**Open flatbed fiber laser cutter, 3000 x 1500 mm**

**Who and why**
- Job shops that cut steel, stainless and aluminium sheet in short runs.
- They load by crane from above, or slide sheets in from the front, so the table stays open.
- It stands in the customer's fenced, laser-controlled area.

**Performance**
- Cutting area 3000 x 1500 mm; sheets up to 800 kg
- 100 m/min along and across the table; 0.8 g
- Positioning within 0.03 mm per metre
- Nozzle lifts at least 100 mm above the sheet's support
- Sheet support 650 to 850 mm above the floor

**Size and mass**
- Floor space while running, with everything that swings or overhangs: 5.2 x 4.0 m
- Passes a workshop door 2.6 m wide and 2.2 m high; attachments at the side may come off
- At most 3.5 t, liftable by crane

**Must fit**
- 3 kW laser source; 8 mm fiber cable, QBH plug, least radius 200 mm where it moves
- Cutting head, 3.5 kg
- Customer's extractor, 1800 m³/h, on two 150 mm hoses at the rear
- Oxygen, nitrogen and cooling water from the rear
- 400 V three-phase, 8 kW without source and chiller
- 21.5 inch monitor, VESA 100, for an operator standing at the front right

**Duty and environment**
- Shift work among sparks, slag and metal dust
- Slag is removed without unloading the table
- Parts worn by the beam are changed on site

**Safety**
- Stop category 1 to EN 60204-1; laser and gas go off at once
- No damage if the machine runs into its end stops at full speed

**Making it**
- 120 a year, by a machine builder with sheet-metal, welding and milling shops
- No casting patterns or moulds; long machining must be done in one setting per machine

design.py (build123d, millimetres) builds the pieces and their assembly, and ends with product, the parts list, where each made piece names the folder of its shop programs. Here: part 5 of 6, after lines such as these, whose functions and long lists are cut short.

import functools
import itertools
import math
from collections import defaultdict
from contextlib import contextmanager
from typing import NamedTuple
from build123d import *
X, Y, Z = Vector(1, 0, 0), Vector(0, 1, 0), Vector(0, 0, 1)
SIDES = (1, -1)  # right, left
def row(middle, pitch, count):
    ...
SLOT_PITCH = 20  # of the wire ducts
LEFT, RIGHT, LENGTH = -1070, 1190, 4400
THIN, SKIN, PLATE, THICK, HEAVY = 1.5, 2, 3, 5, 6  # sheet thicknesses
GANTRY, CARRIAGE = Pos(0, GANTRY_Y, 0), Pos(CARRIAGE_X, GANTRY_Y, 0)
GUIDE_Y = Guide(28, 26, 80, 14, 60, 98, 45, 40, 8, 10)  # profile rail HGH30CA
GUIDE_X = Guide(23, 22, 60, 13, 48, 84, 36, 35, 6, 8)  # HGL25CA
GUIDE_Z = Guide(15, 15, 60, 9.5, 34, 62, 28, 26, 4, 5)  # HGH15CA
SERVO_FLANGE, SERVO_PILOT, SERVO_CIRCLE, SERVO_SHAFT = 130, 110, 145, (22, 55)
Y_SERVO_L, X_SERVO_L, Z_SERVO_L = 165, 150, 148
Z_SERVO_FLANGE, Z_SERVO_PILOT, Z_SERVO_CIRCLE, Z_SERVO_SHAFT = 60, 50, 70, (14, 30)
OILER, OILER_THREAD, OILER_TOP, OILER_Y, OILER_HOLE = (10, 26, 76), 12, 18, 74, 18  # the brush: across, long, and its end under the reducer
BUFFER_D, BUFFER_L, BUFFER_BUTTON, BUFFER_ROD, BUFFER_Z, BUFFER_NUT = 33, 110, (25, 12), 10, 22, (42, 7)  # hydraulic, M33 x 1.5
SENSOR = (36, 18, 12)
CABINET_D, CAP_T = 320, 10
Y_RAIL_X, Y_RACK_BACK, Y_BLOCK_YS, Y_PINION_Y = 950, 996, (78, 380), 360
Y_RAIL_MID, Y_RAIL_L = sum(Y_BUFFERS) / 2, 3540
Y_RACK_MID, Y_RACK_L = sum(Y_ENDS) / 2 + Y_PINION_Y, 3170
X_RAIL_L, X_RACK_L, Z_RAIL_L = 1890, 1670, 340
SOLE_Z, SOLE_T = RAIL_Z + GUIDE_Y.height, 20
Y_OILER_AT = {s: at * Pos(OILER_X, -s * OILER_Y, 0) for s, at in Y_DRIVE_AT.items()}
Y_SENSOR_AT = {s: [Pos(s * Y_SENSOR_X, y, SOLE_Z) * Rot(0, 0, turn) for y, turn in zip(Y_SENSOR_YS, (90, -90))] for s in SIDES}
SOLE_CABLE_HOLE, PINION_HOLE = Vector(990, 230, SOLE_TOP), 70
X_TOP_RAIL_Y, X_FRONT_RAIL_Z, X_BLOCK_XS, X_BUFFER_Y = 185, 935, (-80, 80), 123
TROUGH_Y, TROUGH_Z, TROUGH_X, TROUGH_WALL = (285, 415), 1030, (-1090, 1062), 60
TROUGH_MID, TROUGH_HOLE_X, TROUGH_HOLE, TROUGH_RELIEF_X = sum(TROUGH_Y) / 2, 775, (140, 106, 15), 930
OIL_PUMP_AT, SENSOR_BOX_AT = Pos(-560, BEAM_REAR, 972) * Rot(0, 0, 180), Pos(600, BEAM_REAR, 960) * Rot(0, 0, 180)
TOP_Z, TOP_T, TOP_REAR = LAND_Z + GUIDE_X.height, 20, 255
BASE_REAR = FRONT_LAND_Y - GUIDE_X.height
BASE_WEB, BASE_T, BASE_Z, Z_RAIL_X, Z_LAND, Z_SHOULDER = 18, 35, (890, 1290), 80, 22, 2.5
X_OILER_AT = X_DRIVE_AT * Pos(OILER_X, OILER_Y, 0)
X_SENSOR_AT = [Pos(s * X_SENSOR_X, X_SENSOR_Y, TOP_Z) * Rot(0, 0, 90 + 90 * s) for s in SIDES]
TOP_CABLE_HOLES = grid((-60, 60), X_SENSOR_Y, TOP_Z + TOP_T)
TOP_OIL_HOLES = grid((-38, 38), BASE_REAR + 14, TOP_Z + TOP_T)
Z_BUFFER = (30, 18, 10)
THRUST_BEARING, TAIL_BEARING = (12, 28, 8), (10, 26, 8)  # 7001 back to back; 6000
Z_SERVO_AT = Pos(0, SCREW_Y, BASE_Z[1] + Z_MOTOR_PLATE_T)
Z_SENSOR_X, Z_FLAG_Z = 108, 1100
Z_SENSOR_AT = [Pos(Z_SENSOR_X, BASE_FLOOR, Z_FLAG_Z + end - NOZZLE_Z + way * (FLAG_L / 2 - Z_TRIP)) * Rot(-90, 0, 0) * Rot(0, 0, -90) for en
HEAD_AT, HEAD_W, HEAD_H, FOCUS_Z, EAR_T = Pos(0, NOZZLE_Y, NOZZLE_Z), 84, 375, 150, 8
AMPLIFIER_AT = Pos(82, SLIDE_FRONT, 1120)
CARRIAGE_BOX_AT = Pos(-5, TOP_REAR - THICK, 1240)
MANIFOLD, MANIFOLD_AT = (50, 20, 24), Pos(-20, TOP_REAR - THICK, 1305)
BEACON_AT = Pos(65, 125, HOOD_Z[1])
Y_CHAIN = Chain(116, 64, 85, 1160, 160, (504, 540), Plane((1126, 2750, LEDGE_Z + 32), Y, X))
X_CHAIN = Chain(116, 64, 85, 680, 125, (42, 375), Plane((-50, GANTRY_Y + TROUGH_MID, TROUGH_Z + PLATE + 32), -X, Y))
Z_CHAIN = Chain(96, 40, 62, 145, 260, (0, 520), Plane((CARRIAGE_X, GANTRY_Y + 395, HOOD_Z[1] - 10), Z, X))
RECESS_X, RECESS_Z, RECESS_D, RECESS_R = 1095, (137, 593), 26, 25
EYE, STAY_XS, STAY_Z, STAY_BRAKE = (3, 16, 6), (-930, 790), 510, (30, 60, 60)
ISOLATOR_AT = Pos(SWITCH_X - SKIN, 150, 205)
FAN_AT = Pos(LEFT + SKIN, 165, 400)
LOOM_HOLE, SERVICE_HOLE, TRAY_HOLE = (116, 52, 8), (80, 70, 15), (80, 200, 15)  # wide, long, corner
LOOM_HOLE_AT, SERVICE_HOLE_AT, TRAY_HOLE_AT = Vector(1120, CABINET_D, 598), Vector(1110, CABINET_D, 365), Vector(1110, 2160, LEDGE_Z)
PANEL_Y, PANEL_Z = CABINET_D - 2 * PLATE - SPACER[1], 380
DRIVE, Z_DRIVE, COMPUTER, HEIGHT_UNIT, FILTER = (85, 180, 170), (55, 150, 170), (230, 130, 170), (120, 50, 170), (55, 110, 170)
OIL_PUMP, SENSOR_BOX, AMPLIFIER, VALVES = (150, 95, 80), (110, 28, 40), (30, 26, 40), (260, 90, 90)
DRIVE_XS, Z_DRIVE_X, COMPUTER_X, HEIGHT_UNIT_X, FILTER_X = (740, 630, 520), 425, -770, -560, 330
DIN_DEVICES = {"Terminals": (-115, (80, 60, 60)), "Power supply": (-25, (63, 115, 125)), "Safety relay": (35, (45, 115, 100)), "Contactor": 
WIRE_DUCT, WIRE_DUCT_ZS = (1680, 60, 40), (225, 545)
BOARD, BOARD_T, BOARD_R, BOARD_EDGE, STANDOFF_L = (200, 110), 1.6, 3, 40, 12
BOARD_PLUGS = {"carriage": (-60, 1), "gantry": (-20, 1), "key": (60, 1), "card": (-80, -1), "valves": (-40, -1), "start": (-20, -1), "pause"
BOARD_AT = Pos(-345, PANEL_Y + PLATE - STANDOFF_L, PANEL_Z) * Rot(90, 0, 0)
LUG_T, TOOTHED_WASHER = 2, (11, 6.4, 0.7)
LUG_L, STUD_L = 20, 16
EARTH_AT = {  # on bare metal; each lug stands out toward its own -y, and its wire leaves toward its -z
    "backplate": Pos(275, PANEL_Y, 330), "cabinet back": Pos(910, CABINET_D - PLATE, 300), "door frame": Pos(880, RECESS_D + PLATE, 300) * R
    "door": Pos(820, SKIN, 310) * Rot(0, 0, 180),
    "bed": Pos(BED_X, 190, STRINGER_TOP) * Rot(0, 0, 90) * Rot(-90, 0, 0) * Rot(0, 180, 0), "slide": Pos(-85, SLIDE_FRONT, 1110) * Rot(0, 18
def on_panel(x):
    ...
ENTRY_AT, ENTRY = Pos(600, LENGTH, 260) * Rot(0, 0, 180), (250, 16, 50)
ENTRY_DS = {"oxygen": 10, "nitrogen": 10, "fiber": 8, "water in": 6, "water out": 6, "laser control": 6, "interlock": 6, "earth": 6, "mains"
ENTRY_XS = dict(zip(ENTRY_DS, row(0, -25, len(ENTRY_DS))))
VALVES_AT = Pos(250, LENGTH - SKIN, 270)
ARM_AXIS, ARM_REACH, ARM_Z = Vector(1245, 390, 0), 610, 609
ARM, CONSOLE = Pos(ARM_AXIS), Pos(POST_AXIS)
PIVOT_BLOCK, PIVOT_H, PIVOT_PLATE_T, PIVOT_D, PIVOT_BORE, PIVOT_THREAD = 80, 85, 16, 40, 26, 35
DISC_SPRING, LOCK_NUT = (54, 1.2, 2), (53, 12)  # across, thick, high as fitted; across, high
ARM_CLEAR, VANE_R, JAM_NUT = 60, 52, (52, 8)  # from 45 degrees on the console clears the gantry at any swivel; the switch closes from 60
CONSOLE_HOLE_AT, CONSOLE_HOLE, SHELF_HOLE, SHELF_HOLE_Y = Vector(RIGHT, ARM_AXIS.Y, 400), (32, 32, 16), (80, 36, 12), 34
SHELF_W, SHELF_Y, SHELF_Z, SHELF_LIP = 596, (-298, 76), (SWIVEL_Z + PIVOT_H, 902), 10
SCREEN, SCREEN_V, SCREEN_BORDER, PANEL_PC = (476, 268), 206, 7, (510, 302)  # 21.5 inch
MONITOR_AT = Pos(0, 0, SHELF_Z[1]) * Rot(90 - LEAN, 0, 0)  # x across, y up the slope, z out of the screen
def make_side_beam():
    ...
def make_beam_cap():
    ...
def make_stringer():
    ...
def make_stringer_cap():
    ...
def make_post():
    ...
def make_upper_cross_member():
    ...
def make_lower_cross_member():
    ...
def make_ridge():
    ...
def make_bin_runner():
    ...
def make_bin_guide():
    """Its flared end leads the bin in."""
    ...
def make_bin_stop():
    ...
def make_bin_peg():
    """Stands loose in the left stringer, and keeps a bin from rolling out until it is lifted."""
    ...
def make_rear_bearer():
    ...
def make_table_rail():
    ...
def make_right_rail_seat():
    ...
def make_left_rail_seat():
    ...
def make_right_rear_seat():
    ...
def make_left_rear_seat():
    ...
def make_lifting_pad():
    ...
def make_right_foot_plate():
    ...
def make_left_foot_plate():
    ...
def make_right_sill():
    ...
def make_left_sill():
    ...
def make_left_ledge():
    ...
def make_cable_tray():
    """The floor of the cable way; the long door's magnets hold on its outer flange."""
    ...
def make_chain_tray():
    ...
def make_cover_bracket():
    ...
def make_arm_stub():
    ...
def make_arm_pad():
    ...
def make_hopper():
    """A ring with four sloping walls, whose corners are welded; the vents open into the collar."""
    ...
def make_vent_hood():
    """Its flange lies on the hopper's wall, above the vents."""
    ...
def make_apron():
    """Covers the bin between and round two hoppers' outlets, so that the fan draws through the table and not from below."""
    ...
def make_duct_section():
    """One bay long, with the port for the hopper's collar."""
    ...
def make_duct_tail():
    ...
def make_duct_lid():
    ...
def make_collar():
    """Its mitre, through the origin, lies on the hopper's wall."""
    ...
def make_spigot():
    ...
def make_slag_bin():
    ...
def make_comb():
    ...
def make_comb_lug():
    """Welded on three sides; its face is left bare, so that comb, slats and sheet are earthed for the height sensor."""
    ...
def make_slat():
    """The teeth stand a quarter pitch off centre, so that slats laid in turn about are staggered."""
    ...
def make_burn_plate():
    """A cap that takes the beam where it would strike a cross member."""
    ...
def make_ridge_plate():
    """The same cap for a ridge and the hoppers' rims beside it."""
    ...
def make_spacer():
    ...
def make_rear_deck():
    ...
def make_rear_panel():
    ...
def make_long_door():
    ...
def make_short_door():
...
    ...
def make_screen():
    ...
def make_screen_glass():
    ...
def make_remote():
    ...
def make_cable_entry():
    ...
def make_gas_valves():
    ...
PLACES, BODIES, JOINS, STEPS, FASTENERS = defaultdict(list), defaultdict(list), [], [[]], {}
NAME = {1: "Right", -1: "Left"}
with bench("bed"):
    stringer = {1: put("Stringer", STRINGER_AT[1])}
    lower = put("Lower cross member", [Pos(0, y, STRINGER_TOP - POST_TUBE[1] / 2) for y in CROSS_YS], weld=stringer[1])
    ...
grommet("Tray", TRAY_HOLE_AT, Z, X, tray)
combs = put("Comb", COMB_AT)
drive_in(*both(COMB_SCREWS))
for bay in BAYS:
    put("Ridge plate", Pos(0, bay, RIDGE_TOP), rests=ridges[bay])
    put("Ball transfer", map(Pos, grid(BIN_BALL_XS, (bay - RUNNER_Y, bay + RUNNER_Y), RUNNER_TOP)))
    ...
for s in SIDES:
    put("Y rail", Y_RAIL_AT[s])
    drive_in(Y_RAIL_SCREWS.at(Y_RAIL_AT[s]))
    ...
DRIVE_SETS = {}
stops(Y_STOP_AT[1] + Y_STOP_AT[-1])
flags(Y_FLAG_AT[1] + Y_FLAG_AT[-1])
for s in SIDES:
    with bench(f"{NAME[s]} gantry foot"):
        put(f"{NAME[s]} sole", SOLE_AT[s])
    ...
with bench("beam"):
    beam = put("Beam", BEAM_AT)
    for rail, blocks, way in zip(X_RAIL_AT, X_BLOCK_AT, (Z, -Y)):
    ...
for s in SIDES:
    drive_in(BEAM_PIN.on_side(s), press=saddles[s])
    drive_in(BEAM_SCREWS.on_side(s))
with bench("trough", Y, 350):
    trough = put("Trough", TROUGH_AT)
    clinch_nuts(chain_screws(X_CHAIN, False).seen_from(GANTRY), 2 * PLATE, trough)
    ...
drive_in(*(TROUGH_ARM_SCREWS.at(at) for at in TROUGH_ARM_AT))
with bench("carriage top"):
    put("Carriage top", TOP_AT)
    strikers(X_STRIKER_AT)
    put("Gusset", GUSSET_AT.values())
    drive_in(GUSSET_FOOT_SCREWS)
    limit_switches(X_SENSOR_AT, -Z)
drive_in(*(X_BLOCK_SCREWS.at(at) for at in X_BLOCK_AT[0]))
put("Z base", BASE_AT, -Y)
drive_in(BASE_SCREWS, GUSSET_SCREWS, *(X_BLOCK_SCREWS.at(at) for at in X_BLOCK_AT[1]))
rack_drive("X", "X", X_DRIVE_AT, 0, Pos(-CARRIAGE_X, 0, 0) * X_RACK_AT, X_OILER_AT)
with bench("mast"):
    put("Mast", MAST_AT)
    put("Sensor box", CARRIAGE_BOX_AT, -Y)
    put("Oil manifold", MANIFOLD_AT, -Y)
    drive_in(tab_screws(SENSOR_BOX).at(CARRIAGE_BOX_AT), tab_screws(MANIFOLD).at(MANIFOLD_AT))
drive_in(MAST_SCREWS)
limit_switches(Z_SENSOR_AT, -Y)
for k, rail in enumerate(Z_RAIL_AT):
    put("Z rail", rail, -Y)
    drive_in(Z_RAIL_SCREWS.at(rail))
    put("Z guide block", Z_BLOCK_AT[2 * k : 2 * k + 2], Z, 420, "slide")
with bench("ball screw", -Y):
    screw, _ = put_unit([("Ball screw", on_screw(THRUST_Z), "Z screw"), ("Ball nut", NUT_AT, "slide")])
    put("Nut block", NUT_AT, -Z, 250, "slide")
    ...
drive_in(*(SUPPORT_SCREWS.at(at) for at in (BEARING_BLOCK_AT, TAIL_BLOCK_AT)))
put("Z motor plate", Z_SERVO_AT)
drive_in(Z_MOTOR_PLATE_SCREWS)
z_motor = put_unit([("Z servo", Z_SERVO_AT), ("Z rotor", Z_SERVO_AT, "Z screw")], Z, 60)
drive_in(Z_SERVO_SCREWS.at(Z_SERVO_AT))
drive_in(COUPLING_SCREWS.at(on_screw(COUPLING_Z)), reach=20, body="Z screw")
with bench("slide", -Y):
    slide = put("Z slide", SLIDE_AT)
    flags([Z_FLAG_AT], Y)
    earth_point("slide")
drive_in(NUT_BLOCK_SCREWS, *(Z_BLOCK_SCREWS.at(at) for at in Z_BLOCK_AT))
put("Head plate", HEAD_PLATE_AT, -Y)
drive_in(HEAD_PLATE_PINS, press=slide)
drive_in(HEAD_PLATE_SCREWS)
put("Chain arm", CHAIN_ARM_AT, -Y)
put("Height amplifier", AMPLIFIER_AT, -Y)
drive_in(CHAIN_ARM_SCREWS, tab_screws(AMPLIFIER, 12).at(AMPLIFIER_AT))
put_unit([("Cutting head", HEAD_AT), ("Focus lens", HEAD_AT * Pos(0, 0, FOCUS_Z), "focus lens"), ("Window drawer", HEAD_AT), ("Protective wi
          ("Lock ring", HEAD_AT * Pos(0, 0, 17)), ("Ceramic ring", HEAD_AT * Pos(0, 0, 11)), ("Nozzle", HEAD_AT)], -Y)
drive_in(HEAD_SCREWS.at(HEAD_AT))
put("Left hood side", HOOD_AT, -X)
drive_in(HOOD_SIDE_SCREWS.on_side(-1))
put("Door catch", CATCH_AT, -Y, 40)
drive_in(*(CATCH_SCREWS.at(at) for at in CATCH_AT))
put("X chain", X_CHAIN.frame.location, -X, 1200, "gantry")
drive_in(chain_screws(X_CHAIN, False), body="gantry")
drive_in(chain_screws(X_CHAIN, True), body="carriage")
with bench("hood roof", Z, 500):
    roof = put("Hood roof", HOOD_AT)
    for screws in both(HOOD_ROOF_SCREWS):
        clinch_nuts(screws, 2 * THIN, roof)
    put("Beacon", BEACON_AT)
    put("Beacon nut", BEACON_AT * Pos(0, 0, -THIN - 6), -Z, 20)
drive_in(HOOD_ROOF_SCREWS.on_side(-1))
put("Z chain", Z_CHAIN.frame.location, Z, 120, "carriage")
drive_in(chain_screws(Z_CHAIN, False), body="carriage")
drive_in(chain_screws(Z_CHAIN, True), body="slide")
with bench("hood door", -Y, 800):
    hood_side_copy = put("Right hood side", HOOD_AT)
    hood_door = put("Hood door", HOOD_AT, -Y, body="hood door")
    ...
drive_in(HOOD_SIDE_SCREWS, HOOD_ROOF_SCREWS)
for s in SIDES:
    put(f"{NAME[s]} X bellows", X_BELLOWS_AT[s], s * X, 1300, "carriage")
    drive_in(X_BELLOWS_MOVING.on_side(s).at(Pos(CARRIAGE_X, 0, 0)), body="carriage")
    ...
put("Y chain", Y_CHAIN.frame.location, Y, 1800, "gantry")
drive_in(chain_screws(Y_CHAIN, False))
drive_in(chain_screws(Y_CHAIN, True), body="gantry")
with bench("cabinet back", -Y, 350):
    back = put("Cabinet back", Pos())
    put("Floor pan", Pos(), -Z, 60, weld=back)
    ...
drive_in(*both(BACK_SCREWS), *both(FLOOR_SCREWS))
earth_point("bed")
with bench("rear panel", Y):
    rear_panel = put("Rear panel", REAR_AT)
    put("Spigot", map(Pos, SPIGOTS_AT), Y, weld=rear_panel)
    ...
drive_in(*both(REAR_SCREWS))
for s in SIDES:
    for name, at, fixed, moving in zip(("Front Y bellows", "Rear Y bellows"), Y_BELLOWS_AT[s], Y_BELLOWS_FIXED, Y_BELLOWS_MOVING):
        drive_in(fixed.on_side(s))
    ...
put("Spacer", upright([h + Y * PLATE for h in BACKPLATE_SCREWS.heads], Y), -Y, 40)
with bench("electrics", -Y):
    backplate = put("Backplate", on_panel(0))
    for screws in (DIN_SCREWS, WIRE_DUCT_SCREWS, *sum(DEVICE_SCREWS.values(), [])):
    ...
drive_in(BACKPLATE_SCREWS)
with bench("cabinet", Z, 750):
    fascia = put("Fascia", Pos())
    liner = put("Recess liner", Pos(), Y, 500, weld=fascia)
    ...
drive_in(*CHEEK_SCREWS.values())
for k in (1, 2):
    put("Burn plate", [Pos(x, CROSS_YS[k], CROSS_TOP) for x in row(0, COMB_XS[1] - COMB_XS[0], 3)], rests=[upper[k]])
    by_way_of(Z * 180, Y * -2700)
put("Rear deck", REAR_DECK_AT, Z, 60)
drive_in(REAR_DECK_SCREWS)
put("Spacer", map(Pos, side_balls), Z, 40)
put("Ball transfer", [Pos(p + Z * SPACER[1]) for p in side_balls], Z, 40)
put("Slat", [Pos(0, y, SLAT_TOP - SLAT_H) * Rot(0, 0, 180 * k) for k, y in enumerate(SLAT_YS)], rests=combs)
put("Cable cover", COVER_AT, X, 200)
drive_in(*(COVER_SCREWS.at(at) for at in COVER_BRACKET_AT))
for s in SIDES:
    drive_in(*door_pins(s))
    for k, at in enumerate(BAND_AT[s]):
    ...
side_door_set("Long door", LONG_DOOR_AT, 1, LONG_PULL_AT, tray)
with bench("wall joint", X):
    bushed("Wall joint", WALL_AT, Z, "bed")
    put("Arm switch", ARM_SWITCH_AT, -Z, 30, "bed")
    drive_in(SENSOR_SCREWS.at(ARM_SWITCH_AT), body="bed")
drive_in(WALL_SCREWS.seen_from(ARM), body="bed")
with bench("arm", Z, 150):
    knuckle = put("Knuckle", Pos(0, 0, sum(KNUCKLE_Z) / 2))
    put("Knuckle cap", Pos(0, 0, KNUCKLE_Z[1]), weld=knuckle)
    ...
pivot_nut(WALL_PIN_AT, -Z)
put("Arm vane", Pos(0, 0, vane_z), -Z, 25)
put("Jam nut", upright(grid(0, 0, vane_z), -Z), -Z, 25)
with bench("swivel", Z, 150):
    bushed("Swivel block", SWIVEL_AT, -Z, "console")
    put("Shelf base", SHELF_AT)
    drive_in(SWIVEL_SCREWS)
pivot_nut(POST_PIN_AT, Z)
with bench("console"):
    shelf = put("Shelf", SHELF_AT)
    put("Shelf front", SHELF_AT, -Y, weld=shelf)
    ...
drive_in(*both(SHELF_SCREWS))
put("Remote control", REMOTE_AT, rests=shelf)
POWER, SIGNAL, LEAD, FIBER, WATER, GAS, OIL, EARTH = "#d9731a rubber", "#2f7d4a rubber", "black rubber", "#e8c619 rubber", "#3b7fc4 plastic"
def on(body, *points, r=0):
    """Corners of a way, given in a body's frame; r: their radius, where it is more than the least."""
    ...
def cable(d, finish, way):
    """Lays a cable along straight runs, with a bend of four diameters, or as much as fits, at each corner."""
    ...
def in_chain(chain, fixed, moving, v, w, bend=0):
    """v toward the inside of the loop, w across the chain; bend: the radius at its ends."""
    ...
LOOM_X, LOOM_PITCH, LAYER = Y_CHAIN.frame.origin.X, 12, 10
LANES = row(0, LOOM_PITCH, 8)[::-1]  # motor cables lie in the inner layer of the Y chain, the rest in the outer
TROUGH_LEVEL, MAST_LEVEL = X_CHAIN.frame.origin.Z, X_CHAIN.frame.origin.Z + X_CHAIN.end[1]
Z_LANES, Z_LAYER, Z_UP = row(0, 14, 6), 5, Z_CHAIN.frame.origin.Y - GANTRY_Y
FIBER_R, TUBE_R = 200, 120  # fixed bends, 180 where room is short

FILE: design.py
# In the Y, X and Z chain the fiber moves on 170, 135 and 267. The buyer's fiber needs 200 in motion, so the Y and X chains do not suit it yet.


def from_cabinet(way, v, w):
    """Up from a plug, along the cabinet, and down the right flank to the Y chain."""
    start = way[-1][1]
    z, y = LOOM_HOLE_AT.Z + v, start.Y if start.Y > 240 else 185 - w
    return way + on("bed", start + Z * 35, (start.X, y, z), (LOOM_X + w, y, z), (LOOM_X + w, 650, z), (LOOM_X + w, 950, Y_CHAIN.frame.origin.Z + v))


def from_rear(start, w, r=TUBE_R):
    """Across to the right flank, forward, and in a half circle up through the tray to the Y chain."""
    x, y, turn, top = LOOM_X + w, 4080 + 1.5 * w, TRAY_HOLE_AT.Y - 50, Y_CHAIN.frame.origin.Z - LAYER
    return on("bed", start, (start.X, y, start.Z), (x, y, start.Z), (x, 3600, start.Z), (x, 3000, top - 2 * r), (x, turn, top - 2 * r), (x, turn, top), r=r)


def to_trough(v, w, r=0):
    return in_chain(Y_CHAIN, "bed", "gantry", v, w, r) + on("gantry", (LOOM_X + w, TROUGH_MID - w, TROUGH_LEVEL - v), r=r or 45 + w - LANES[-1])


def to_carriage(v, w):
    return to_trough(v, w) + in_chain(X_CHAIN, "gantry", "carriage", -v, -w)


def to_slide(v, w, x):
    """Over the mast's shelf, through the Z chain in the lane x, and down past the chain arm."""
    way = to_carriage(v, w) + on("carriage", (x - 55, TROUGH_MID - w, MAST_LEVEL + v), (x, Z_UP - Z_LAYER, MAST_LEVEL + v))
    return way + in_chain(Z_CHAIN, "carriage", "slide", Z_LAYER, x) + on("slide", (x, Z_UP - Z_CHAIN.end[1] + Z_LAYER, 1360))


def plugs(at, size, length, frame):
    return [(frame.inverse() * at * Pos(mouth)).position for mouth in servo_plugs(size, length)]


def drive_sockets(x, size=DRIVE):
    return [on_panel(x).position + plug for plug in drive_plugs(size)]


MOTOR_CABLES = ((10, POWER), (7, SIGNAL))  # power, encoder
for (d, finish), socket, plug, w, x in zip(MOTOR_CABLES, drive_sockets(DRIVE_XS[0]), plugs(DRIVE_SETS["X"]["plugs"], SERVO_FLANGE, X_SERVO_L, CARRIAGE), LANES[0:2], (-70, 0)):
    over = MAST_LEVEL + LAYER
    cable(d, finish, from_cabinet(on("bed", socket), LAYER, w) + to_carriage(LAYER, w) + on("carriage", (x, TROUGH_MID - w, over), (x, plug.Y + 36 + (x == 0) * 20, over), plug + Y * (36 if x else 18), plug))
for (d, finish), socket, plug, w, x in zip(MOTOR_CABLES, drive_sockets(Z_DRIVE_X, Z_DRIVE), plugs(Z_SERVO_AT, Z_SERVO_FLANGE, Z_SERVO_L, Pos()), LANES[2:4], (85, 100)):
    cable(d, finish, from_cabinet(on("bed", socket), LAYER, w) + to_carriage(LAYER, w) + on("carriage", (x, TROUGH_MID - w, over), (x, 200, over), (x, plug.Y + 60, plug.Z), (x, plug.Y, plug.Z), plug))
for s, drive_x, lanes in zip(SIDES, DRIVE_XS[1:], (LANES[4:6], LANES[6:8])):
    for (d, finish), socket, plug, w in zip(MOTOR_CABLES, drive_sockets(drive_x), plugs(DRIVE_SETS[f"{NAME[s].lower()} Y"]["plugs"], SERVO_FLANGE, Y_SERVO_L, GANTRY), lanes):
        x, y, under = TROUGH_HOLE_X + 20, TROUGH_MID - w, TROUGH_Z - 18
        run = [(x, y, plug.Z)] if s > 0 else [(x - 80, y, under), (-740, y, under)]
        cable(d, finish, from_cabinet(on("bed", socket), LAYER, w) + to_trough(LAYER, w) + on("gantry", (x, y, TROUGH_LEVEL - LAYER), *run, plug - X * s * 60, plug))

ENTRIES = {name: (ENTRY_AT * Pos(x, -60, 0)).position for name, x in ENTRY_XS.items()}
VALVE_PORTS = [VALVES_AT.position + Vector(x, -VALVES[1], -VALVES[2] / 4) for x in row(0, 62, 4)]
PANEL_TOP, HEAD_PLUGS = PANEL_Z + DRIVE[2] / 2, {name: HEAD_AT.position + port for name, port in HEAD_PORTS.items()}
AMPLIFIER_TOP = AMPLIFIER_AT.position + Vector(0, -18, AMPLIFIER[2] / 2)
head_lines = [  # diameter, finish, where it starts, where it ends
    (6, WATER, ENTRIES["water in"], HEAD_PLUGS["water in"]), (6, WATER, ENTRIES["water out"], HEAD_PLUGS["water out"]), (10, GAS, VALVE_PORTS[0], HEAD_PLUGS["gas"]),
    (8, LEAD, Vector(COMPUTER_X + 60, 200, PANEL_TOP), HEAD_PLUGS["control"]), (5, LEAD, Vector(WIRE_DUCT_X - 26 * SLOT_PITCH, 262, PANEL_TOP), AMPLIFIER_TOP)]
for (d, finish, start, end), w, x in zip(head_lines, LANES[5:0:-1], Z_LANES[1:]):
    source = from_rear(start, w) if start.Y > CABINET_D else from_cabinet(on("bed", start), -LAYER, w)
    cable(d, finish, source + to_slide(-LAYER, w, x) + on("slide", (end.X, end.Y, 1280), end))

# The fiber takes the widest way: the outer layer of each chain, and one sweep from chain to chain.
w, x, v, qbh = LANES[-1], Z_LANES[-1], -7, HEAD_AT.position + Z * HEAD_H
way = from_rear(ENTRIES["fiber"], w, FIBER_R) + to_trough(-LAYER, w, FIBER_R) + on("gantry", (600, TROUGH_MID - w, TROUGH_LEVEL + LAYER), (350, TROUGH_MID - w, TROUGH_LEVEL - LAYER), r=FIBER_R)
way += in_chain(X_CHAIN, "gantry", "carriage", -LAYER, -w, FIBER_R) + on("carriage", (x, Z_UP - v, MAST_LEVEL + LAYER), r=FIBER_R) + in_chain(Z_CHAIN, "carriage", "slide", v, x)[1:]
cable(8, FIBER, way + on("slide", (x, Z_UP - Z_CHAIN.end[1] + v, 1440), qbh + Z * 80, qbh, r=FIBER_R))
socket = HEAD_AT.position + HEAD_SOCKET
cable(4, LEAD, on("slide", AMPLIFIER_TOP - Z * AMPLIFIER[2], AMPLIFIER_TOP - Z * 100, (AMPLIFIER_TOP.X, socket.Y, socket.Z + 50), (AMPLIFIER_TOP.X, socket.Y, socket.Z), socket))
for entry, port, y in zip((ENTRIES["oxygen"], ENTRIES["nitrogen"]), VALVE_PORTS[:1:-1], (4255, 4235)):
    cable(10, GAS, on("bed", entry, (entry.X, y, entry.Z), (port.X, y, port.Z), port))

# Limit switches, pump and beacon plug into a distribution box on the gantry and one on the carriage.
BOARD_FACE = BOARD_AT.position.Y - BOARD_T - 6
gantry_box, carriage_box = SENSOR_BOX_AT.position + Y * SENSOR_BOX[1], CARRIAGE_BOX_AT.position - Y * SENSOR_BOX[1] / 2


def on_board(x, edge):
    return Vector(BOARD_AT.position.X + x, BOARD_FACE, PANEL_Z + edge * BOARD_EDGE)


def lead_of(switch):
    return [(switch * Pos(SENSOR[0] / 2 + x, 0, -SENSOR[2] / 2)).position for x in (0, 22)]


w, box_end = LANES[0], carriage_box - X * SENSOR_BOX[0] / 2
cable(7, LEAD, from_cabinet(on("bed", on_board(*BOARD_PLUGS["carriage"])), -LAYER, w) + to_carriage(-LAYER, w) + on("carriage", (-95, TROUGH_MID - w, MAST_LEVEL - LAYER), (-95, box_end.Y, MAST_LEVEL - LAYER), (-95, box_end.Y, box_end.Z), box_end))
w, x, box_end = LANES[-2], TROUGH_HOLE_X - 50, gantry_box + X * 45
cable(7, LEAD, from_cabinet(on("bed", on_board(*BOARD_PLUGS["gantry"])), -LAYER, w) + to_trough(-LAYER, w) + on("gantry", (x, TROUGH_MID - w, TROUGH_LEVEL + LAYER), (x, TROUGH_MID - w, box_end.Z), box_end + Y * 60, box_end))
for s, (switch, k) in ((s, pair) for s in SIDES for pair in zip(Y_SENSOR_AT[1], SIDES)):
    (start, out), hole, port, y, z = lead_of(switch), SOLE_CABLE_HOLE - Y * 3 * k, gantry_box + X * (8 * s + 4 * k), 278 + 3 * k, 910 + 4 * s
    way = [start, out, (hole.X, hole.Y, start.Z), hole + Z * 40, (945, y, 790), (945, y, z)]
    cable(4, LEAD, on("gantry", *(Vector(s * p.X, p.Y, p.Z) for p in map(Vector, way)), (port.X, y, z), (port.X, y, port.Z), port))
for switch, hole in zip(X_SENSOR_AT, TOP_CABLE_HOLES[::-1]):
    start, port = lead_of(switch)[0], carriage_box + Vector(hole.X * 0.6, 0, -SENSOR_BOX[2] / 2)
    cable(4, LEAD, on("carriage", start, (hole.X, hole.Y, start.Z), hole + Z * 25, port - Z * 20, port))

for switch, x, z in zip(Z_SENSOR_AT, (Z_SENSOR_X - 13.5, Z_SENSOR_X - 3), (-8, 8)):
    (start, out), port = lead_of(switch), carriage_box + Vector(SENSOR_BOX[0] / 2, 0, z)
    cable(4, LEAD, on("carriage", start, out - Z * 10, (x, out.Y, out.Z + 10), (x, out.Y, BASE_Z[1] + 15), (x - 10, port.Y, BASE_Z[1] + 15), (x - 10, port.Y, port.Z), port))
stud, port = BEACON_AT.position - Z * 12, carriage_box + Vector(40, 0, SENSOR_BOX[2] / 2)
cable(4, LEAD, on("carriage", stud, stud - Z * 50, (port.X, port.Y, stud.Z - 50), port))
pump, port = OIL_PUMP_AT.position + Y * 70, gantry_box - X * 30
cable(4, LEAD, on("gantry", port, (port.X, pump.Y, port.Z), pump + X * OIL_PUMP[0] / 2))
# The pump oils the Y blocks and the Y racks, and through a manifold on the carriage the X blocks and the X rack.
# The Z blocks and the ball nut are greased by hand, behind the hood's door.
for s, (y, k) in itertools.product(SIDES, zip(Y_BLOCK_YS, SIDES)):
    start, hole, nipple = pump + Vector(20 * s, 6 * k, -OIL_PUMP[2] / 2), SOLE_CABLE_HOLE - X * 4 * k, Vector(Y_RAIL_X, y + k * GUIDE_Y.block_l / 2, SOLE_Z - 9)
    way = [(935, start.Y, 897), (935, start.Y, 790), hole + Z * 40, (hole.X, hole.Y, nipple.Z), nipple + Y * 60 * k, nipple]
    cable(4, OIL, on("gantry", start, (start.X, start.Y, 897), *(Vector(s * p.X, p.Y, p.Z) for p in map(Vector, way))))
for s in SIDES:
    fitting = Y_OILER_AT[s].position + Z * OILER_TOP
    start = Vector(pump.X + 20 * s, fitting.Y, pump.Z - OIL_PUMP[2] / 2)
    cable(4, OIL, on("gantry", start, *((x, fitting.Y, z) for x, z in ((start.X, 897), (s * 925, 897), (s * 925, 770), (fitting.X, 770))), fitting))
start, w, x, inlet = pump + Vector(OIL_PUMP[0] / 2, 15, 20), 2 * LOOM_PITCH, TROUGH_HOLE_X - 30, MANIFOLD_AT.position - Vector(MANIFOLD[0], MANIFOLD[1], 0) / 2
way = on("gantry", start, (x - 80, start.Y, start.Z), (x, TROUGH_MID - w, start.Z), (x, TROUGH_MID - w, TROUGH_LEVEL)) + in_chain(X_CHAIN, "gantry", "carriage", 0, -w)
cable(4, OIL, way + on("carriage", (-84, TROUGH_MID - w, MAST_LEVEL), (-84, inlet.Y, MAST_LEVEL), (-84, inlet.Y, inlet.Z), inlet))
outlets = [MANIFOLD_AT.position + Vector(x, -MANIFOLD[1], 0) for x in row(0, 9, 5)]
fitting, under = X_OILER_AT.position + Z * OILER_TOP, TOP_Z - 8
ends = [[(fitting.X, 198, 1205), (fitting.X, fitting.Y, 1205), fitting]]
for s, cable_hole, hole in zip(SIDES[::-1], TOP_CABLE_HOLES, TOP_OIL_HOLES):
    x, nipple, y = cable_hole.X, s * (X_BLOCK_XS[1] - GUIDE_X.block_l / 2), cable_hole.Y - 4.5
    ends.append([(x, 205, 1190), (x, y, 1170), (x, y, under), (s * 15, y, under), (s * 15, X_TOP_RAIL_Y, under), (nipple, X_TOP_RAIL_Y, under)])
    ends.append([(s * 95, 212, 1180), (s * 95, hole.Y, 1180), (hole.X, hole.Y, 1180), hole - Z * 60, (s * 15, BASE_REAR + 8, 1000), (s * 15, BASE_REAR + 8, X_FRONT_RAIL_Z), (nipple, BASE_REAR + 8, X_FRONT_RAIL_Z)])
for outlet, end in zip(outlets, ends):
    _, y, z = end[0]
    cable(4, OIL, on("carriage", outlet, (outlet.X, y, outlet.Z), (outlet.X, y, z), *end))

# In the cabinet, wires leave each device at its top (1) or bottom (-1), and pass a slot into the wire duct.
DEVICES = {**DIN_DEVICES, **{name: (xs[0], size) for name, (size, xs) in PANEL_DEVICES.items()}, **{f"drive {k}": (x, DRIVE) for k, x in enumerate(DRIVE_XS)}, "IO board": (BOARD_AT.position.X, (0, 0, 2 * BOARD_EDGE))}
DRIVES = ["drive 0", "drive 1", "drive 2", "Z servo drive"]


def to_duct(name, edge, y, slot=0):
    x, size = DEVICES[name]
    x = WIRE_DUCT_X + SLOT_PITCH * (round((x - WIRE_DUCT_X) / SLOT_PITCH) + slot)
    return on("bed", (x, BOARD_FACE if name == "IO board" else y, PANEL_Z + edge * size[2] / 2), (x, y, WIRE_DUCT_ZS[edge > 0] + edge * 8))


def duct_end(side, edge, y):
    return on("bed", (WIRE_DUCT_X + side * (WIRE_DUCT[0] / 2 + 60), y, WIRE_DUCT_ZS[edge > 0] + edge * 8))


def wire(d, finish, first, second, edge, y, slots=(0, 0)):
    cable(d, finish, to_duct(first, edge, y, slots[0]) + to_duct(second, edge, y, slots[1])[::-1])


def from_duct(name, edge, y, slot=0):
    """From a device out of the wire duct's right end."""
    return to_duct(name, edge, y, slot) + duct_end(1, edge, y)


def to_rear(lane, u, v, end):
    """Through the service hole at u, v, along the right flank, and under the fume duct to the rear panel."""
    x, y, z, hole = RIGHT - 38, 4130 + 20 * lane, 190 + 18 * lane, SERVICE_HOLE_AT + Vector(u, 0, v)
    return on("bed", hole - Y * 80, hole + Y * 200, (x, 900, z), (x, y, z), (end.X, y, z), (end.X, y + 60, end.Z), end)


def lug_end(name):
    """The last corner before an earth lug, and its barrel."""
    return [(EARTH_AT[name] * Pos(0, -y, -LUG_L - z)).position for y, z in ((8, 30), (LUG_T / 2, 0))]


isolator_top, isolator_side = ISOLATOR_AT.position + Vector(-50, 0, ISOLATOR[2] - 40), ISOLATOR_AT.position + Vector(-ISOLATOR[0], 0, 12)
cable(ENTRY_DS["mains"], LEAD, to_rear(5, isolator_top.X - SERVICE_HOLE_AT.X, -15, ENTRIES["mains"])[::-1] + on("bed", (isolator_top.X, isolator_top.Y, SERVICE_HOLE_AT.Z - 15), isolator_top))
cable(8, LEAD, on("bed", isolator_side, isolator_side - X * 60) + from_duct("Mains terminals", -1, 256)[::-1])
for d, finish, source, lane, u, v, end in (
        (6, EARTH, from_duct("Mains terminals", -1, 264), 4, 18, -20, ENTRIES["earth"]), (6, LEAD, from_duct("Safety relay", -1, 278), 3, -28, -20, ENTRIES["interlock"]),
        (6, LEAD, from_duct("Computer", -1, 286, 4), 2, -28, 0, ENTRIES["laser control"]), (6, LEAD, from_duct("IO board", -1, 270, -2), 1, -28, 20, VALVE_PORTS[1] + X * 12)):
    way = source + on("bed", (1000, 240, 260), (SERVICE_HOLE_AT.X + u - 60, 240, SERVICE_HOLE_AT.Z + v)) + to_rear(lane, u, v, end)
    cable(d, finish, way[::-1] if finish == EARTH else way)

# Each earth lug has its own wire from the earth terminal, but the door's is wired to the door frame's.
low = WIRE_DUCT_ZS[0] - 8
cable(4, EARTH, to_duct("Mains terminals", -1, 286, 1) + on("bed", (EARTH_AT["backplate"].position.X, 286, low), *lug_end("backplate")))
for name, y in (("cabinet back", 280), ("door frame", 274), ("bed", 268)):
    corner, lug = lug_end(name)
    x = min(corner.X, 910) - 15 * (name == "bed")
    cable(4, EARTH, to_duct("Mains terminals", -1, y, 1) + on("bed", (x, y, low), *[(x, corner.Y, low)] * (name != "cabinet back"), corner, lug))
cable(4, EARTH, from_cabinet(to_duct("Mains terminals", 1, 250, 1)[:1], 0, 0) + to_slide(0, 0, Z_LANES[0]) + on("slide", lug_end("slide")[0] + Vector(0, -20, 90), *lug_end("slide")))
for first, second, edge, y, slots in (("Mains terminals", "Breaker", 1, 262, (0, 0)), ("Breaker", "Line filter", -1, 266, (0, 0)), ("Line filter", "Contactor", 1, 272, (0, 0)), ("Line filter", "Power supply", -1, 276, (-1, 0))):
    wire(7, LEAD, first, second, edge, y, slots)
for k, name in enumerate(DRIVES):
    wire(7, POWER, "Contactor", name, -1, 252 + 9 * k)
    wire(5, FIBER, "Safety relay", name, 1, 252 + 8 * k)
    wire(5, SIGNAL, (DRIVES[1:] + ["Computer"])[k], name, 1, 286, (-1 if k < 3 else 0, 1 if k < 3 else -1))
for first, second, edge, y, slots in (("Power supply", "Terminals", 1, 256, (0, 1)), ("Terminals", "Computer", -1, 256, (-1, 0)), ("Terminals", "Height controller", -1, 266, (-1, 0)), ("Terminals", "IO board", -1, 284, (-1, 4)),
                                      ("Terminals", "Safety relay", -1, 262, (1, 0)), ("Safety relay", "Contactor", -1, 286, (0, -1)), ("Computer", "IO board", -1, 276, (2, -4)), ("Computer", "Height controller", 1, 276, (2, -2)),
                                      ("Safety relay", "IO board", -1, 272, (0, 2)), ("Terminals", "Z servo drive", 1, 264, (1, 1))):
    wire(5, LEAD, first, second, edge, y, slots)
BUTTON_WIRES = (("Safety relay", 1, 286), ("IO board", 1, 257, 3), ("IO board", -1, 264, -1), ("IO board", -1, 271), ("IO board", -1, 278, 1), ("Safety relay", -1, 256))  # stop, key, start, pause, power, reset
for k, (at, target) in enumerate(zip(BUTTONS_AT, BUTTON_WIRES)):
    cable(4, LEAD, on("bed", at - X * 45, (1010 - 12 * k, at.Y, at.Z)) + from_duct(*target)[::-1])
fan_lead = FAN_AT.position + Vector(12, 60, 45)
cable(4, LEAD, on("bed", fan_lead, fan_lead + Y * 40) + duct_end(-1, 1, 266) + to_duct("Terminals", 1, 266, -1)[::-1])
for k, source in zip(SIDES, (from_duct("Computer", 1, 268, -3), from_duct("Terminals", 1, 278))):  # video and touch; 24 V
    x, hole, socket = 4 * k, CONSOLE_HOLE_AT + Y * 4 * k, Vector(12 * k, SCREEN_V - 90, -48)
    way = source + on("bed", (1125 + 2 * x, 250, 385), (1125 + 2 * x, hole.Y, 385), (RIGHT - 20, hole.Y, hole.Z), (ARM_AXIS.X + x, ARM_AXIS.Y, hole.Z))
    way += on("arm", (x, 0, ARM_Z), (x, ARM_REACH, ARM_Z)) + on("console", (x, 0, SHELF_Z[1] - 25), *((MONITOR_AT * Pos(socket - Y * back)).position for back in (95, 0)))
    cable(6, LEAD, way)
(start, out), hole = lead_of(ARM * ARM_SWITCH_AT), CONSOLE_HOLE_AT - Z * 9
way = on("bed", start, out, (out.X + 16, out.Y, hole.Z), (out.X + 16, hole.Y, hole.Z), (1143, hole.Y, hole.Z), (1143, 240, 372))
cable(5, LEAD, way + from_duct("Safety relay", 1, 251, 1)[::-1])

door_lug, frame_lug = lug_end("door"), lug_end("door frame")
cable(4, EARTH, on("front door", door_lug[1], door_lug[0], door_lug[0] + Y * 40) + on("bed", (door_lug[0].X, 110, 330), (frame_lug[0].X + 14, 110, 330), frame_lug[0] + X * 14, frame_lug[1] + X * 4))
# Two wire ropes let the front door down against their brakes, and carry it when it lies open: 55 N each.
for x in STAY_XS:
    cable(2, "stainless steel", on("front door", (x, SKIN + EYE[1], STAY_Z)) + on("bed", (x, RECESS_D + PLATE, STAY_Z)))

if __name__ == "__main__":
    assembly = Compound(children=[
        *[at * make_stringer() for at in PLACES["Stringer"]],  # Stringer
        *[at * make_lower_cross_member() for at in PLACES["Lower cross member"]],  # Lower cross member
        *[at * make_bin_runner() for at in PLACES["Bin runner"]],  # Bin runner
        *[at * make_bin_guide() for at in PLACES["Bin guide"]],  # Bin guide
        *[at * make_bin_stop() for at in PLACES["Bin stop"]],  # Bin stop
        *[at * make_bin_peg() for at in PLACES["Bin peg"]],  # Bin peg
        *[at * make_right_foot_plate() for at in PLACES["Right foot plate"]],  # Right foot plate
        *[at * make_right_sill() for at in PLACES["Right sill"]],  # Right sill
        *[at * make_post() for at in PLACES["Post"]],  # Post
        *[at * make_side_beam() for at in PLACES["Side beam"]],  # Side beam
        *[at * make_beam_cap() for at in PLACES["Beam cap"]],  # Beam cap
        *[at * make_stringer_cap() for at in PLACES["Stringer cap"]],  # Stringer cap
        *[at * make_left_foot_plate() for at in PLACES["Left foot plate"]],  # Left foot plate
        *[at * make_left_sill() for at in PLACES["Left sill"]],  # Left sill
        *[at * make_upper_cross_member() for at in PLACES["Upper cross member"]],  # Upper cross member
        *[at * make_duct_lid() for at in PLACES["Duct lid"]],  # Duct lid
        *[at * make_duct_section() for at in PLACES["Duct section"]],  # Duct section
        *[at * make_collar() for at in PLACES["Collar"]],  # Collar
        *[at * make_duct_tail() for at in PLACES["Duct tail"]],  # Duct tail
        *[at * make_ridge() for at in PLACES["Ridge"]],  # Ridge
        *[at * make_hopper() for at in PLACES["Hopper"]],  # Hopper
        *[at * make_vent_hood() for at in PLACES["Vent hood"]],  # Vent hood
        *[at * make_apron() for at in PLACES["Apron"]],  # Apron
        *[at * make_right_rail_seat() for at in PLACES["Right rail seat"]],  # Right rail seat
        *[at * make_left_rail_seat() for at in PLACES["Left rail seat"]],  # Left rail seat
        *[at * make_right_rear_seat() for at in PLACES["Right rear seat"]],  # Right rear seat
        *[at * make_left_rear_seat() for at in PLACES["Left rear seat"]],  # Left rear seat
        *[at * make_lifting_pad() for at in PLACES["Lifting pad"]],  # Lifting pad
        *[at * make_table_rail() for at in PLACES["Table rail"]],  # Table rail
        *[at * make_rear_bearer() for at in PLACES["Rear bearer"]],  # Rear bearer
        *[at * make_comb_lug() for at in PLACES["Comb lug"]],  # Comb lug
        *[at * make_comb() for at in PLACES["Comb"]],  # Comb
        *[at * make_left_ledge() for at in PLACES["Left ledge"]],  # Left ledge
        *[at * make_cable_tray() for at in PLACES["Cable tray"]],  # Cable tray
        *[at * make_chain_tray() for at in PLACES["Chain tray"]],  # Chain tray
        *[at * make_cover_bracket() for at in PLACES["Cover bracket"]],  # Cover bracket
        *[at * make_arm_stub() for at in PLACES["Arm stub"]],  # Arm stub
        *[at * make_arm_pad() for at in PLACES["Arm pad"]],  # Arm pad
        *[at * make_foot() for at in PLACES["Foot"]],  # Foot
        *[at * make_nut(24, 36, 21.5) for at in PLACES["Foot nut"]],  # Foot nut
        *[at * make_grommet(TRAY_HOLE, PLATE) for at in PLACES["Tray grommet"]],  # Tray grommet
        *[at * make_rail(GUIDE_Y, Y_RAIL_L) for at in PLACES["Y rail"]],  # Y rail
        *[at * make_guide_block(GUIDE_Y) for at in PLACES["Y guide block"]],  # Y guide block
        *[at * make_rack(Y_RACK_L) for at in PLACES["Y rack"]],  # Y rack
        *[at * make_buffer() for at in PLACES["Buffer"]],  # Buffer
        *[at * make_stop_block() for at in PLACES["Stop block"]],  # Stop block
        *[at * make_slotted_nut(BUFFER_NUT[0], BUFFER_D, BUFFER_NUT[1]) for at in PLACES["Buffer nut"]],  # Buffer nut
        *[at * make_striker() for at in PLACES["Striker"]],  # Striker
        *[at * make_flag() for at in PLACES["Flag"]],  # Flag
        *[at * make_right_sole() for at in PLACES["Right sole"]],  # Right sole
        *[at * make_side_rib() for at in PLACES["Side rib"]],  # Side rib
        *[at * make_cross_rib() for at in PLACES["Cross rib"]],  # Cross rib
        *[at * make_pinion_guard() for at in PLACES["Pinion guard"]],  # Pinion guard
        *[at * make_limit_switch() for at in PLACES["Limit switch"]],  # Limit switch
        *[at * make_right_saddle() for at in PLACES["Right saddle"]],  # Right saddle
        *[at * make_motor_plate() for at in PLACES["Motor plate"]],  # Motor plate
        *[at * make_reducer() for at in PLACES["Reducer"]],  # Reducer
        *[at * make_reducer_output() for at in PLACES["Reducer output"]],  # Reducer output
        *[at * make_reducer_input() for at in PLACES["Reducer input"]],  # Reducer input
        *[at * make_key() for at in PLACES["Key"]],  # Key
        *[at * make_pinion() for at in PLACES["Pinion"]],  # Pinion
        *[at * make_end_washer() for at in PLACES["End washer"]],  # End washer
        *[at * make_oiler() for at in PLACES["Rack oiler"]],  # Rack oiler
        *[at * make_servo(*Y_SERVO) for at in PLACES["Y servo"]],  # Y servo
        *[at * make_rotor(*Y_SERVO) for at in PLACES["Y rotor"]],  # Y rotor
        *[at * make_mesh_block() for at in PLACES["Mesh block"]],  # Mesh block
        *[at * make_right_foot_cover() for at in PLACES["Right foot cover"]],  # Right foot cover
        *[at * make_left_sole() for at in PLACES["Left sole"]],  # Left sole
        *[at * make_left_saddle() for at in PLACES["Left saddle"]],  # Left saddle
        *[at * make_left_foot_cover() for at in PLACES["Left foot cover"]],  # Left foot cover
        *[at * make_beam() for at in PLACES["Beam"]],  # Beam
        *[at * make_rail(GUIDE_X, X_RAIL_L) for at in PLACES["X rail"]],  # X rail
        *[at * make_guide_block(GUIDE_X) for at in PLACES["X guide block"]],  # X guide block
        *[at * make_rack(X_RACK_L) for at in PLACES["X rack"]],  # X rack
        *[at * make_oil_pump() for at in PLACES["Oil pump"]],  # Oil pump
        *[at * make_unit(SENSOR_BOX) for at in PLACES["Sensor box"]],  # Sensor box
        *[at * make_trough() for at in PLACES["Trough"]],  # Trough
        *[at * make_trough_arm() for at in PLACES["Trough arm"]],  # Trough arm
        *[at * make_chain_box_floor() for at in PLACES["Chain box floor"]],  # Chain box floor
        *[at * make_chain_box_wall() for at in PLACES["Chain box wall"]],  # Chain box wall
        *[at * make_chain_box_lid() for at in PLACES["Chain box lid"]],  # Chain box lid
        *[at * make_grommet(TROUGH_HOLE, PLATE) for at in PLACES["Trough grommet"]],  # Trough grommet
        *[at * make_carriage_top() for at in PLACES["Carriage top"]],  # Carriage top
        *[at * make_gusset() for at in PLACES["Gusset"]],  # Gusset
        *[at * make_z_base() for at in PLACES["Z base"]],  # Z base
        *[at * make_servo(*X_SERVO) for at in PLACES["X servo"]],  # X servo
        *[at * make_rotor(*X_SERVO) for at in PLACES["X rotor"]],  # X rotor

        *[at * make_mast() for at in PLACES["Mast"]],  # Mast
        *[at * make_unit(MANIFOLD) for at in PLACES["Oil manifold"]],  # Oil manifold
        *[at * make_rail(GUIDE_Z, Z_RAIL_L) for at in PLACES["Z rail"]],  # Z rail
        *[at * make_guide_block(GUIDE_Z) for at in PLACES["Z guide block"]],  # Z guide block
        *[at * make_ball_screw() for at in PLACES["Ball screw"]],  # Ball screw
        *[at * make_ball_nut() for at in PLACES["Ball nut"]],  # Ball nut
        *[at * make_nut_block() for at in PLACES["Nut block"]],  # Nut block
        *[at * make_bearing_block() for at in PLACES["Bearing block"]],  # Bearing block
        *[at * make_ring(*Z_BUFFER) for at in PLACES["Z buffer"]],  # Z buffer
        *[at * make_bearing_ring(THRUST_BEARING, True) for at in PLACES["Thrust bearing inner ring"]],  # Thrust bearing inner ring
        *[at * make_bearing_ring(THRUST_BEARING, False) for at in PLACES["Thrust bearing outer ring"]],  # Thrust bearing outer ring
        *[at * make_bearing_cap() for at in PLACES["Bearing cap"]],  # Bearing cap
        *[at * make_slotted_nut(20, THRUST_BEARING[0], 10) for at in PLACES["Screw lock nut"]],  # Screw lock nut
        *[at * make_tail_block() for at in PLACES["Tail block"]],  # Tail block
        *[at * make_bearing_ring(TAIL_BEARING, True) for at in PLACES["Tail bearing inner ring"]],  # Tail bearing inner ring
        *[at * make_bearing_ring(TAIL_BEARING, False) for at in PLACES["Tail bearing outer ring"]],  # Tail bearing outer ring
        *[at * make_coupling() for at in PLACES["Coupling"]],  # Coupling
        *[at * make_z_motor_plate() for at in PLACES["Z motor plate"]],  # Z motor plate
        *[at * make_servo(*Z_SERVO) for at in PLACES["Z servo"]],  # Z servo
        *[at * make_rotor(*Z_SERVO) for at in PLACES["Z rotor"]],  # Z rotor
        *[at * make_z_slide() for at in PLACES["Z slide"]],  # Z slide
        *[at * make_earth_lug() for at in PLACES["Earth lug"]],  # Earth lug
        *[at * make_ring(*TOOTHED_WASHER) for at in PLACES["Toothed washer"]],  # Toothed washer
        *[at * make_head_plate() for at in PLACES["Head plate"]],  # Head plate
        *[at * make_chain_arm() for at in PLACES["Chain arm"]],  # Chain arm
        *[at * make_unit(AMPLIFIER) for at in PLACES["Height amplifier"]],  # Height amplifier
        *[at * make_head() for at in PLACES["Cutting head"]],  # Cutting head
        *[at * make_lens(38, 20) for at in PLACES["Focus lens"]],  # Focus lens
        *[at * make_window_drawer() for at in PLACES["Window drawer"]],  # Window drawer
        *[at * make_lens(28, 4) for at in PLACES["Protective window"]],  # Protective window
        *[at * make_ring(40, 32, 11) for at in PLACES["Lock ring"]],  # Lock ring
        *[at * make_ring(28, 10, 6) for at in PLACES["Ceramic ring"]],  # Ceramic ring
        *[at * make_nozzle() for at in PLACES["Nozzle"]],  # Nozzle
        *[at * make_left_hood_side() for at in PLACES["Left hood side"]],  # Left hood side
        *[at * make_catch() for at in PLACES["Door catch"]],  # Door catch
        *[at * make_chain(X_CHAIN) for at in PLACES["X chain"]],  # X chain
        *[at * make_hood_roof() for at in PLACES["Hood roof"]],  # Hood roof
        *[at * make_beacon() for at in PLACES["Beacon"]],  # Beacon
        *[at * make_nut(12, 18, 6) for at in PLACES["Beacon nut"]],  # Beacon nut
        *[at * make_chain(Z_CHAIN) for at in PLACES["Z chain"]],  # Z chain
        *[at * make_right_hood_side() for at in PLACES["Right hood side"]],  # Right hood side
        *[at * make_hood_door() for at in PLACES["Hood door"]],  # Hood door
        *[at * make_barrel_hinge(False) for at in PLACES["Hinge pin half"]],  # Hinge pin half
        *[at * make_barrel_hinge(True) for at in PLACES["Hinge barrel half"]],  # Hinge barrel half
        *[at * make_x_bellows(1) for at in PLACES["Right X bellows"]],  # Right X bellows
        *[at * make_end_plate() for at in PLACES["End plate"]],  # End plate
        *[at * make_right_end_cover() for at in PLACES["Right end cover"]],  # Right end cover
        *[at * make_x_bellows(-1) for at in PLACES["Left X bellows"]],  # Left X bellows
        *[at * make_left_end_cover() for at in PLACES["Left end cover"]],  # Left end cover
        *[at * make_chain(Y_CHAIN) for at in PLACES["Y chain"]],  # Y chain
        *[at * make_cabinet_back() for at in PLACES["Cabinet back"]],  # Cabinet back
        *[at * make_floor_pan() for at in PLACES["Floor pan"]],  # Floor pan
        *[at * make_outlet_filter() for at in PLACES["Outlet filter"]],  # Outlet filter
        *[at * make_stud() for at in PLACES["Earth stud"]],  # Earth stud
        *[at * make_nut(6, 10, 5.2) for at in PLACES["Earth nut"]],  # Earth nut
        *[at * make_grommet(LOOM_HOLE, PLATE) for at in PLACES["Loom grommet"]],  # Loom grommet
        *[at * make_grommet(SERVICE_HOLE, PLATE) for at in PLACES["Service grommet"]],  # Service grommet
        *[at * make_rear_panel() for at in PLACES["Rear panel"]],  # Rear panel
        *[at * make_spigot() for at in PLACES["Spigot"]],  # Spigot
        *[at * make_cable_entry() for at in PLACES["Cable entry"]],  # Cable entry
        *[at * make_gas_valves() for at in PLACES["Gas valves"]],  # Gas valves
        *[at * make_nut(4, 7, 3.2) for at in PLACES["Nut M4"]],  # Nut M4
        *[at * make_y_bellows(0) for at in PLACES["Front Y bellows"]],  # Front Y bellows
        *[at * make_y_bellows(1) for at in PLACES["Rear Y bellows"]],  # Rear Y bellows
        *[at * make_spacer() for at in PLACES["Spacer"]],  # Spacer
        *[at * make_backplate() for at in PLACES["Backplate"]],  # Backplate
        *[at * make_ring(4.2, 3, STANDOFF_L) for at in PLACES["Standoff"]],  # Standoff
        *[at * make_io_board() for at in PLACES["IO board"]],  # IO board
        *[at * make_din_rail() for at in PLACES["DIN rail"]],  # DIN rail
        *[at * make_wire_duct() for at in PLACES["Wire duct"]],  # Wire duct
        *[at * make_drive(DRIVE) for at in PLACES["Servo drive"]],  # Servo drive
        *[at * make_drive(Z_DRIVE) for at in PLACES["Z servo drive"]],  # Z servo drive
        *[at * make_unit(COMPUTER) for at in PLACES["Computer"]],  # Computer
        *[at * make_unit(HEIGHT_UNIT) for at in PLACES["Height controller"]],  # Height controller
        *[at * make_unit(FILTER) for at in PLACES["Line filter"]],  # Line filter
        *[at * make_din_device(DIN_DEVICES["Terminals"][1]) for at in PLACES["Terminals"]],  # Terminals
        *[at * make_din_device(DIN_DEVICES["Power supply"][1]) for at in PLACES["Power supply"]],  # Power supply
        *[at * make_din_device(DIN_DEVICES["Safety relay"][1]) for at in PLACES["Safety relay"]],  # Safety relay
        *[at * make_din_device(DIN_DEVICES["Contactor"][1]) for at in PLACES["Contactor"]],  # Contactor
        *[at * make_din_device(DIN_DEVICES["Breaker"][1]) for at in PLACES["Breaker"]],  # Breaker
        *[at * make_din_device(DIN_DEVICES["Mains terminals"][1]) for at in PLACES["Mains terminals"]],  # Mains terminals
        *[at * make_wire_duct_lid() for at in PLACES["Wire duct lid"]],  # Wire duct lid
        *[at * make_fascia() for at in PLACES["Fascia"]],  # Fascia
        *[at * make_deck_nose() for at in PLACES["Deck nose"]],  # Deck nose
        *[at * make_recess_liner() for at in PLACES["Recess liner"]],  # Recess liner
        *[at * make_door_frame() for at in PLACES["Door frame"]],  # Door frame
        *[at * make_stay_eye() for at in PLACES["Stay eye"]],  # Stay eye
        *[at * make_stay_brake() for at in PLACES["Stay brake"]],  # Stay brake
        *[at * make_door_seal() for at in PLACES["Door seal"]],  # Door seal
        *[at * make_stud() for at in PLACES["Weld stud"]],  # Weld stud
        *[at * make_deck_bearer() for at in PLACES["Deck bearer"]],  # Deck bearer
        *[at * make_right_cheek() for at in PLACES["Right cheek"]],  # Right cheek
        *[at * make_left_cheek() for at in PLACES["Left cheek"]],  # Left cheek
        *[at * make_switch_box() for at in PLACES["Switch box"]],  # Switch box
        *[at * make_grommet(CONSOLE_HOLE, SKIN) for at in PLACES["Console grommet"]],  # Console grommet
        *[at * make_front_trim() for at in PLACES["Front trim"]],  # Front trim
        *[at * make_bumper() for at in PLACES["Bumper"]],  # Bumper
        *[at * make_switch_plate() for at in PLACES["Switch plate"]],  # Switch plate
        *[at * make_button("stop") for at in PLACES["Stop button"]],  # Stop button
        *[at * make_button("key") for at in PLACES["Key switch"]],  # Key switch
        *[at * make_button("push") for at in PLACES["Push button"]],  # Push button
        *[at * make_slotted_nut(30, 22, 6) for at in PLACES["Button nut"]],  # Button nut
        *[at * make_isolator() for at in PLACES["Isolator"]],  # Isolator
        *[at * make_isolator_knob() for at in PLACES["Isolator knob"]],  # Isolator knob
        *[at * make_fan() for at in PLACES["Fan"]],  # Fan
        *[at * make_plug() for at in PLACES["Blanking plug"]],  # Blanking plug
        *[at * make_ball_transfer() for at in PLACES["Ball transfer"]],  # Ball transfer
        *[at * make_front_door() for at in PLACES["Front door"]],  # Front door
        *[at * make_hinge_base() for at in PLACES["Hinge base"]],  # Hinge base
        *[at * make_hinge_leaf() for at in PLACES["Hinge leaf"]],  # Hinge leaf
        *[at * make_door_trim() for at in PLACES["Door trim"]],  # Door trim
        *[at * make_door_latch() for at in PLACES["Door latch"]],  # Door latch
        *[at * make_latch_cam() for at in PLACES["Latch cam"]],  # Latch cam
        *[at * make_slag_bin() for at in PLACES["Slag bin"]],  # Slag bin
        *[at * make_burn_plate() for at in PLACES["Burn plate"]],  # Burn plate
        *[at * make_ridge_plate() for at in PLACES["Ridge plate"]],  # Ridge plate
        *[at * make_rear_deck() for at in PLACES["Rear deck"]],  # Rear deck
        *[at * make_slat() for at in PLACES["Slat"]],  # Slat
        *[at * make_cable_cover() for at in PLACES["Cable cover"]],  # Cable cover
        *[at * make_flank_band() for at in PLACES["Flank band"]],  # Flank band
        *[at * make_flank_trim() for at in PLACES["Flank trim"]],  # Flank trim
        *[at * make_short_door() for at in PLACES["Short door"]],  # Short door
        *[at * make_door_pull() for at in PLACES["Door pull"]],  # Door pull
        *[at * make_magnet() for at in PLACES["Magnet"]],  # Magnet
        *[at * make_long_door() for at in PLACES["Long door"]],  # Long door
        *[at * make_wall_joint() for at in PLACES["Wall joint"]],  # Wall joint
        *[at * make_limit_switch() for at in PLACES["Arm switch"]],  # Arm switch
        *[at * make_arm_vane() for at in PLACES["Arm vane"]],  # Arm vane
        *[at * make_slotted_nut(JAM_NUT[0], PIVOT_THREAD, JAM_NUT[1]) for at in PLACES["Jam nut"]],  # Jam nut
        *[at * make_bush() for at in PLACES["Bush"]],  # Bush
        *[at * make_knuckle() for at in PLACES["Knuckle"]],  # Knuckle
        *[at * make_knuckle_cap() for at in PLACES["Knuckle cap"]],  # Knuckle cap
        *[at * make_arm_tube() for at in PLACES["Arm tube"]],  # Arm tube
        *[at * make_elbow_half() for at in PLACES["Elbow half"]],  # Elbow half
        *[at * make_pivot_pin() for at in PLACES["Pivot pin"]],  # Pivot pin
        *[at * make_pivot_plate() for at in PLACES["Pivot plate"]],  # Pivot plate
        *[at * make_spring_pin(STOP_PIN.d, STOP_PIN.length) for at in PLACES["Stop pin"]],  # Stop pin
        *[at * make_disc_spring() for at in PLACES["Disc spring"]],  # Disc spring
        *[at * make_slotted_nut(LOCK_NUT[0], PIVOT_THREAD, LOCK_NUT[1]) for at in PLACES["Pivot nut"]],  # Pivot nut
        *[at * make_swivel_block() for at in PLACES["Swivel block"]],  # Swivel block
        *[at * make_shelf_base() for at in PLACES["Shelf base"]],  # Shelf base
        *[at * make_shelf() for at in PLACES["Shelf"]],  # Shelf
        *[at * make_shelf_front() for at in PLACES["Shelf front"]],  # Shelf front
        *[at * make_housing_rim() for at in PLACES["Housing rim"]],  # Housing rim
        *[at * make_bezel() for at in PLACES["Bezel"]],  # Bezel
        *[at * make_grommet(SHELF_HOLE, SKIN) for at in PLACES["Shelf grommet"]],  # Shelf grommet
        *[at * make_housing_back() for at in PLACES["Housing back"]],  # Housing back
        *[at * make_screen() for at in PLACES["Screen"]],  # Screen
        *[at * make_screen_glass() for at in PLACES["Screen glass"]],  # Screen glass
        *[at * make_remote() for at in PLACES["Remote control"]],  # Remote control
        *[at * make_screw("ISO7380", 3, 8) for at in PLACES["Button screw M3x8"]],  # Button screw M3x8
        *[at * make_screw("ISO7380", 4, 6) for at in PLACES["Button screw M4x6"]],  # Button screw M4x6
        *[at * make_screw("ISO7380", 4, 8) for at in PLACES["Button screw M4x8"]],  # Button screw M4x8
        *[at * make_screw("ISO7380", 4, 10) for at in PLACES["Button screw M4x10"]],  # Button screw M4x10
        *[at * make_screw("ISO7380", 4, 12) for at in PLACES["Button screw M4x12"]],  # Button screw M4x12
        *[at * make_screw("ISO7380", 5, 8) for at in PLACES["Button screw M5x8"]],  # Button screw M5x8
        *[at * make_screw("ISO7380", 5, 10) for at in PLACES["Button screw M5x10"]],  # Button screw M5x10
        *[at * make_screw("ISO7380", 5, 12) for at in PLACES["Button screw M5x12"]],  # Button screw M5x12
        *[at * make_screw("ISO4762", 3, 6) for at in PLACES["Cap screw M3x6"]],  # Cap screw M3x6
        *[at * make_screw("ISO4762", 3, 10) for at in PLACES["Cap screw M3x10"]],  # Cap screw M3x10
        *[at * make_screw("ISO4762", 3, 16) for at in PLACES["Cap screw M3x16"]],  # Cap screw M3x16
        *[at * make_screw("ISO4762", 4, 12) for at in PLACES["Cap screw M4x12"]],  # Cap screw M4x12
        *[at * make_screw("ISO4762", 4, 16) for at in PLACES["Cap screw M4x16"]],  # Cap screw M4x16
        *[at * make_screw("ISO4762", 4, 20) for at in PLACES["Cap screw M4x20"]],  # Cap screw M4x20
        *[at * make_screw("ISO4762", 5, 8) for at in PLACES["Cap screw M5x8"]],  # Cap screw M5x8
        *[at * make_screw("ISO4762", 5, 12) for at in PLACES["Cap screw M5x12"]],  # Cap screw M5x12
        *[at * make_screw("ISO4762", 5, 16) for at in PLACES["Cap screw M5x16"]],  # Cap screw M5x16
        *[at * make_screw("ISO4762", 5, 20) for at in PLACES["Cap screw M5x20"]],  # Cap screw M5x20
        *[at * make_screw("ISO4762", 5, 25) for at in PLACES["Cap screw M5x25"]],  # Cap screw M5x25
        *[at * make_screw("ISO4762", 6, 6) for at in PLACES["Cap screw M6x6"]],  # Cap screw M6x6
        *[at * make_screw("ISO4762", 6, 12) for at in PLACES["Cap screw M6x12"]],  # Cap screw M6x12
        *[at * make_screw("ISO4762", 6, 16) for at in PLACES["Cap screw M6x16"]],  # Cap screw M6x16
        *[at * make_screw("ISO4762", 6, 20) for at in PLACES["Cap screw M6x20"]],  # Cap screw M6x20
        *[at * make_screw("ISO4762", 6, 25) for at in PLACES["Cap screw M6x25"]],  # Cap screw M6x25
        *[at * make_screw("ISO4762", 6, 30) for at in PLACES["Cap screw M6x30"]],  # Cap screw M6x30
        *[at * make_screw("ISO4762", 6, 50) for at in PLACES["Cap screw M6x50"]],  # Cap screw M6x50
        *[at * make_screw("ISO4762", 8, 12) for at in PLACES["Cap screw M8x12"]],  # Cap screw M8x12
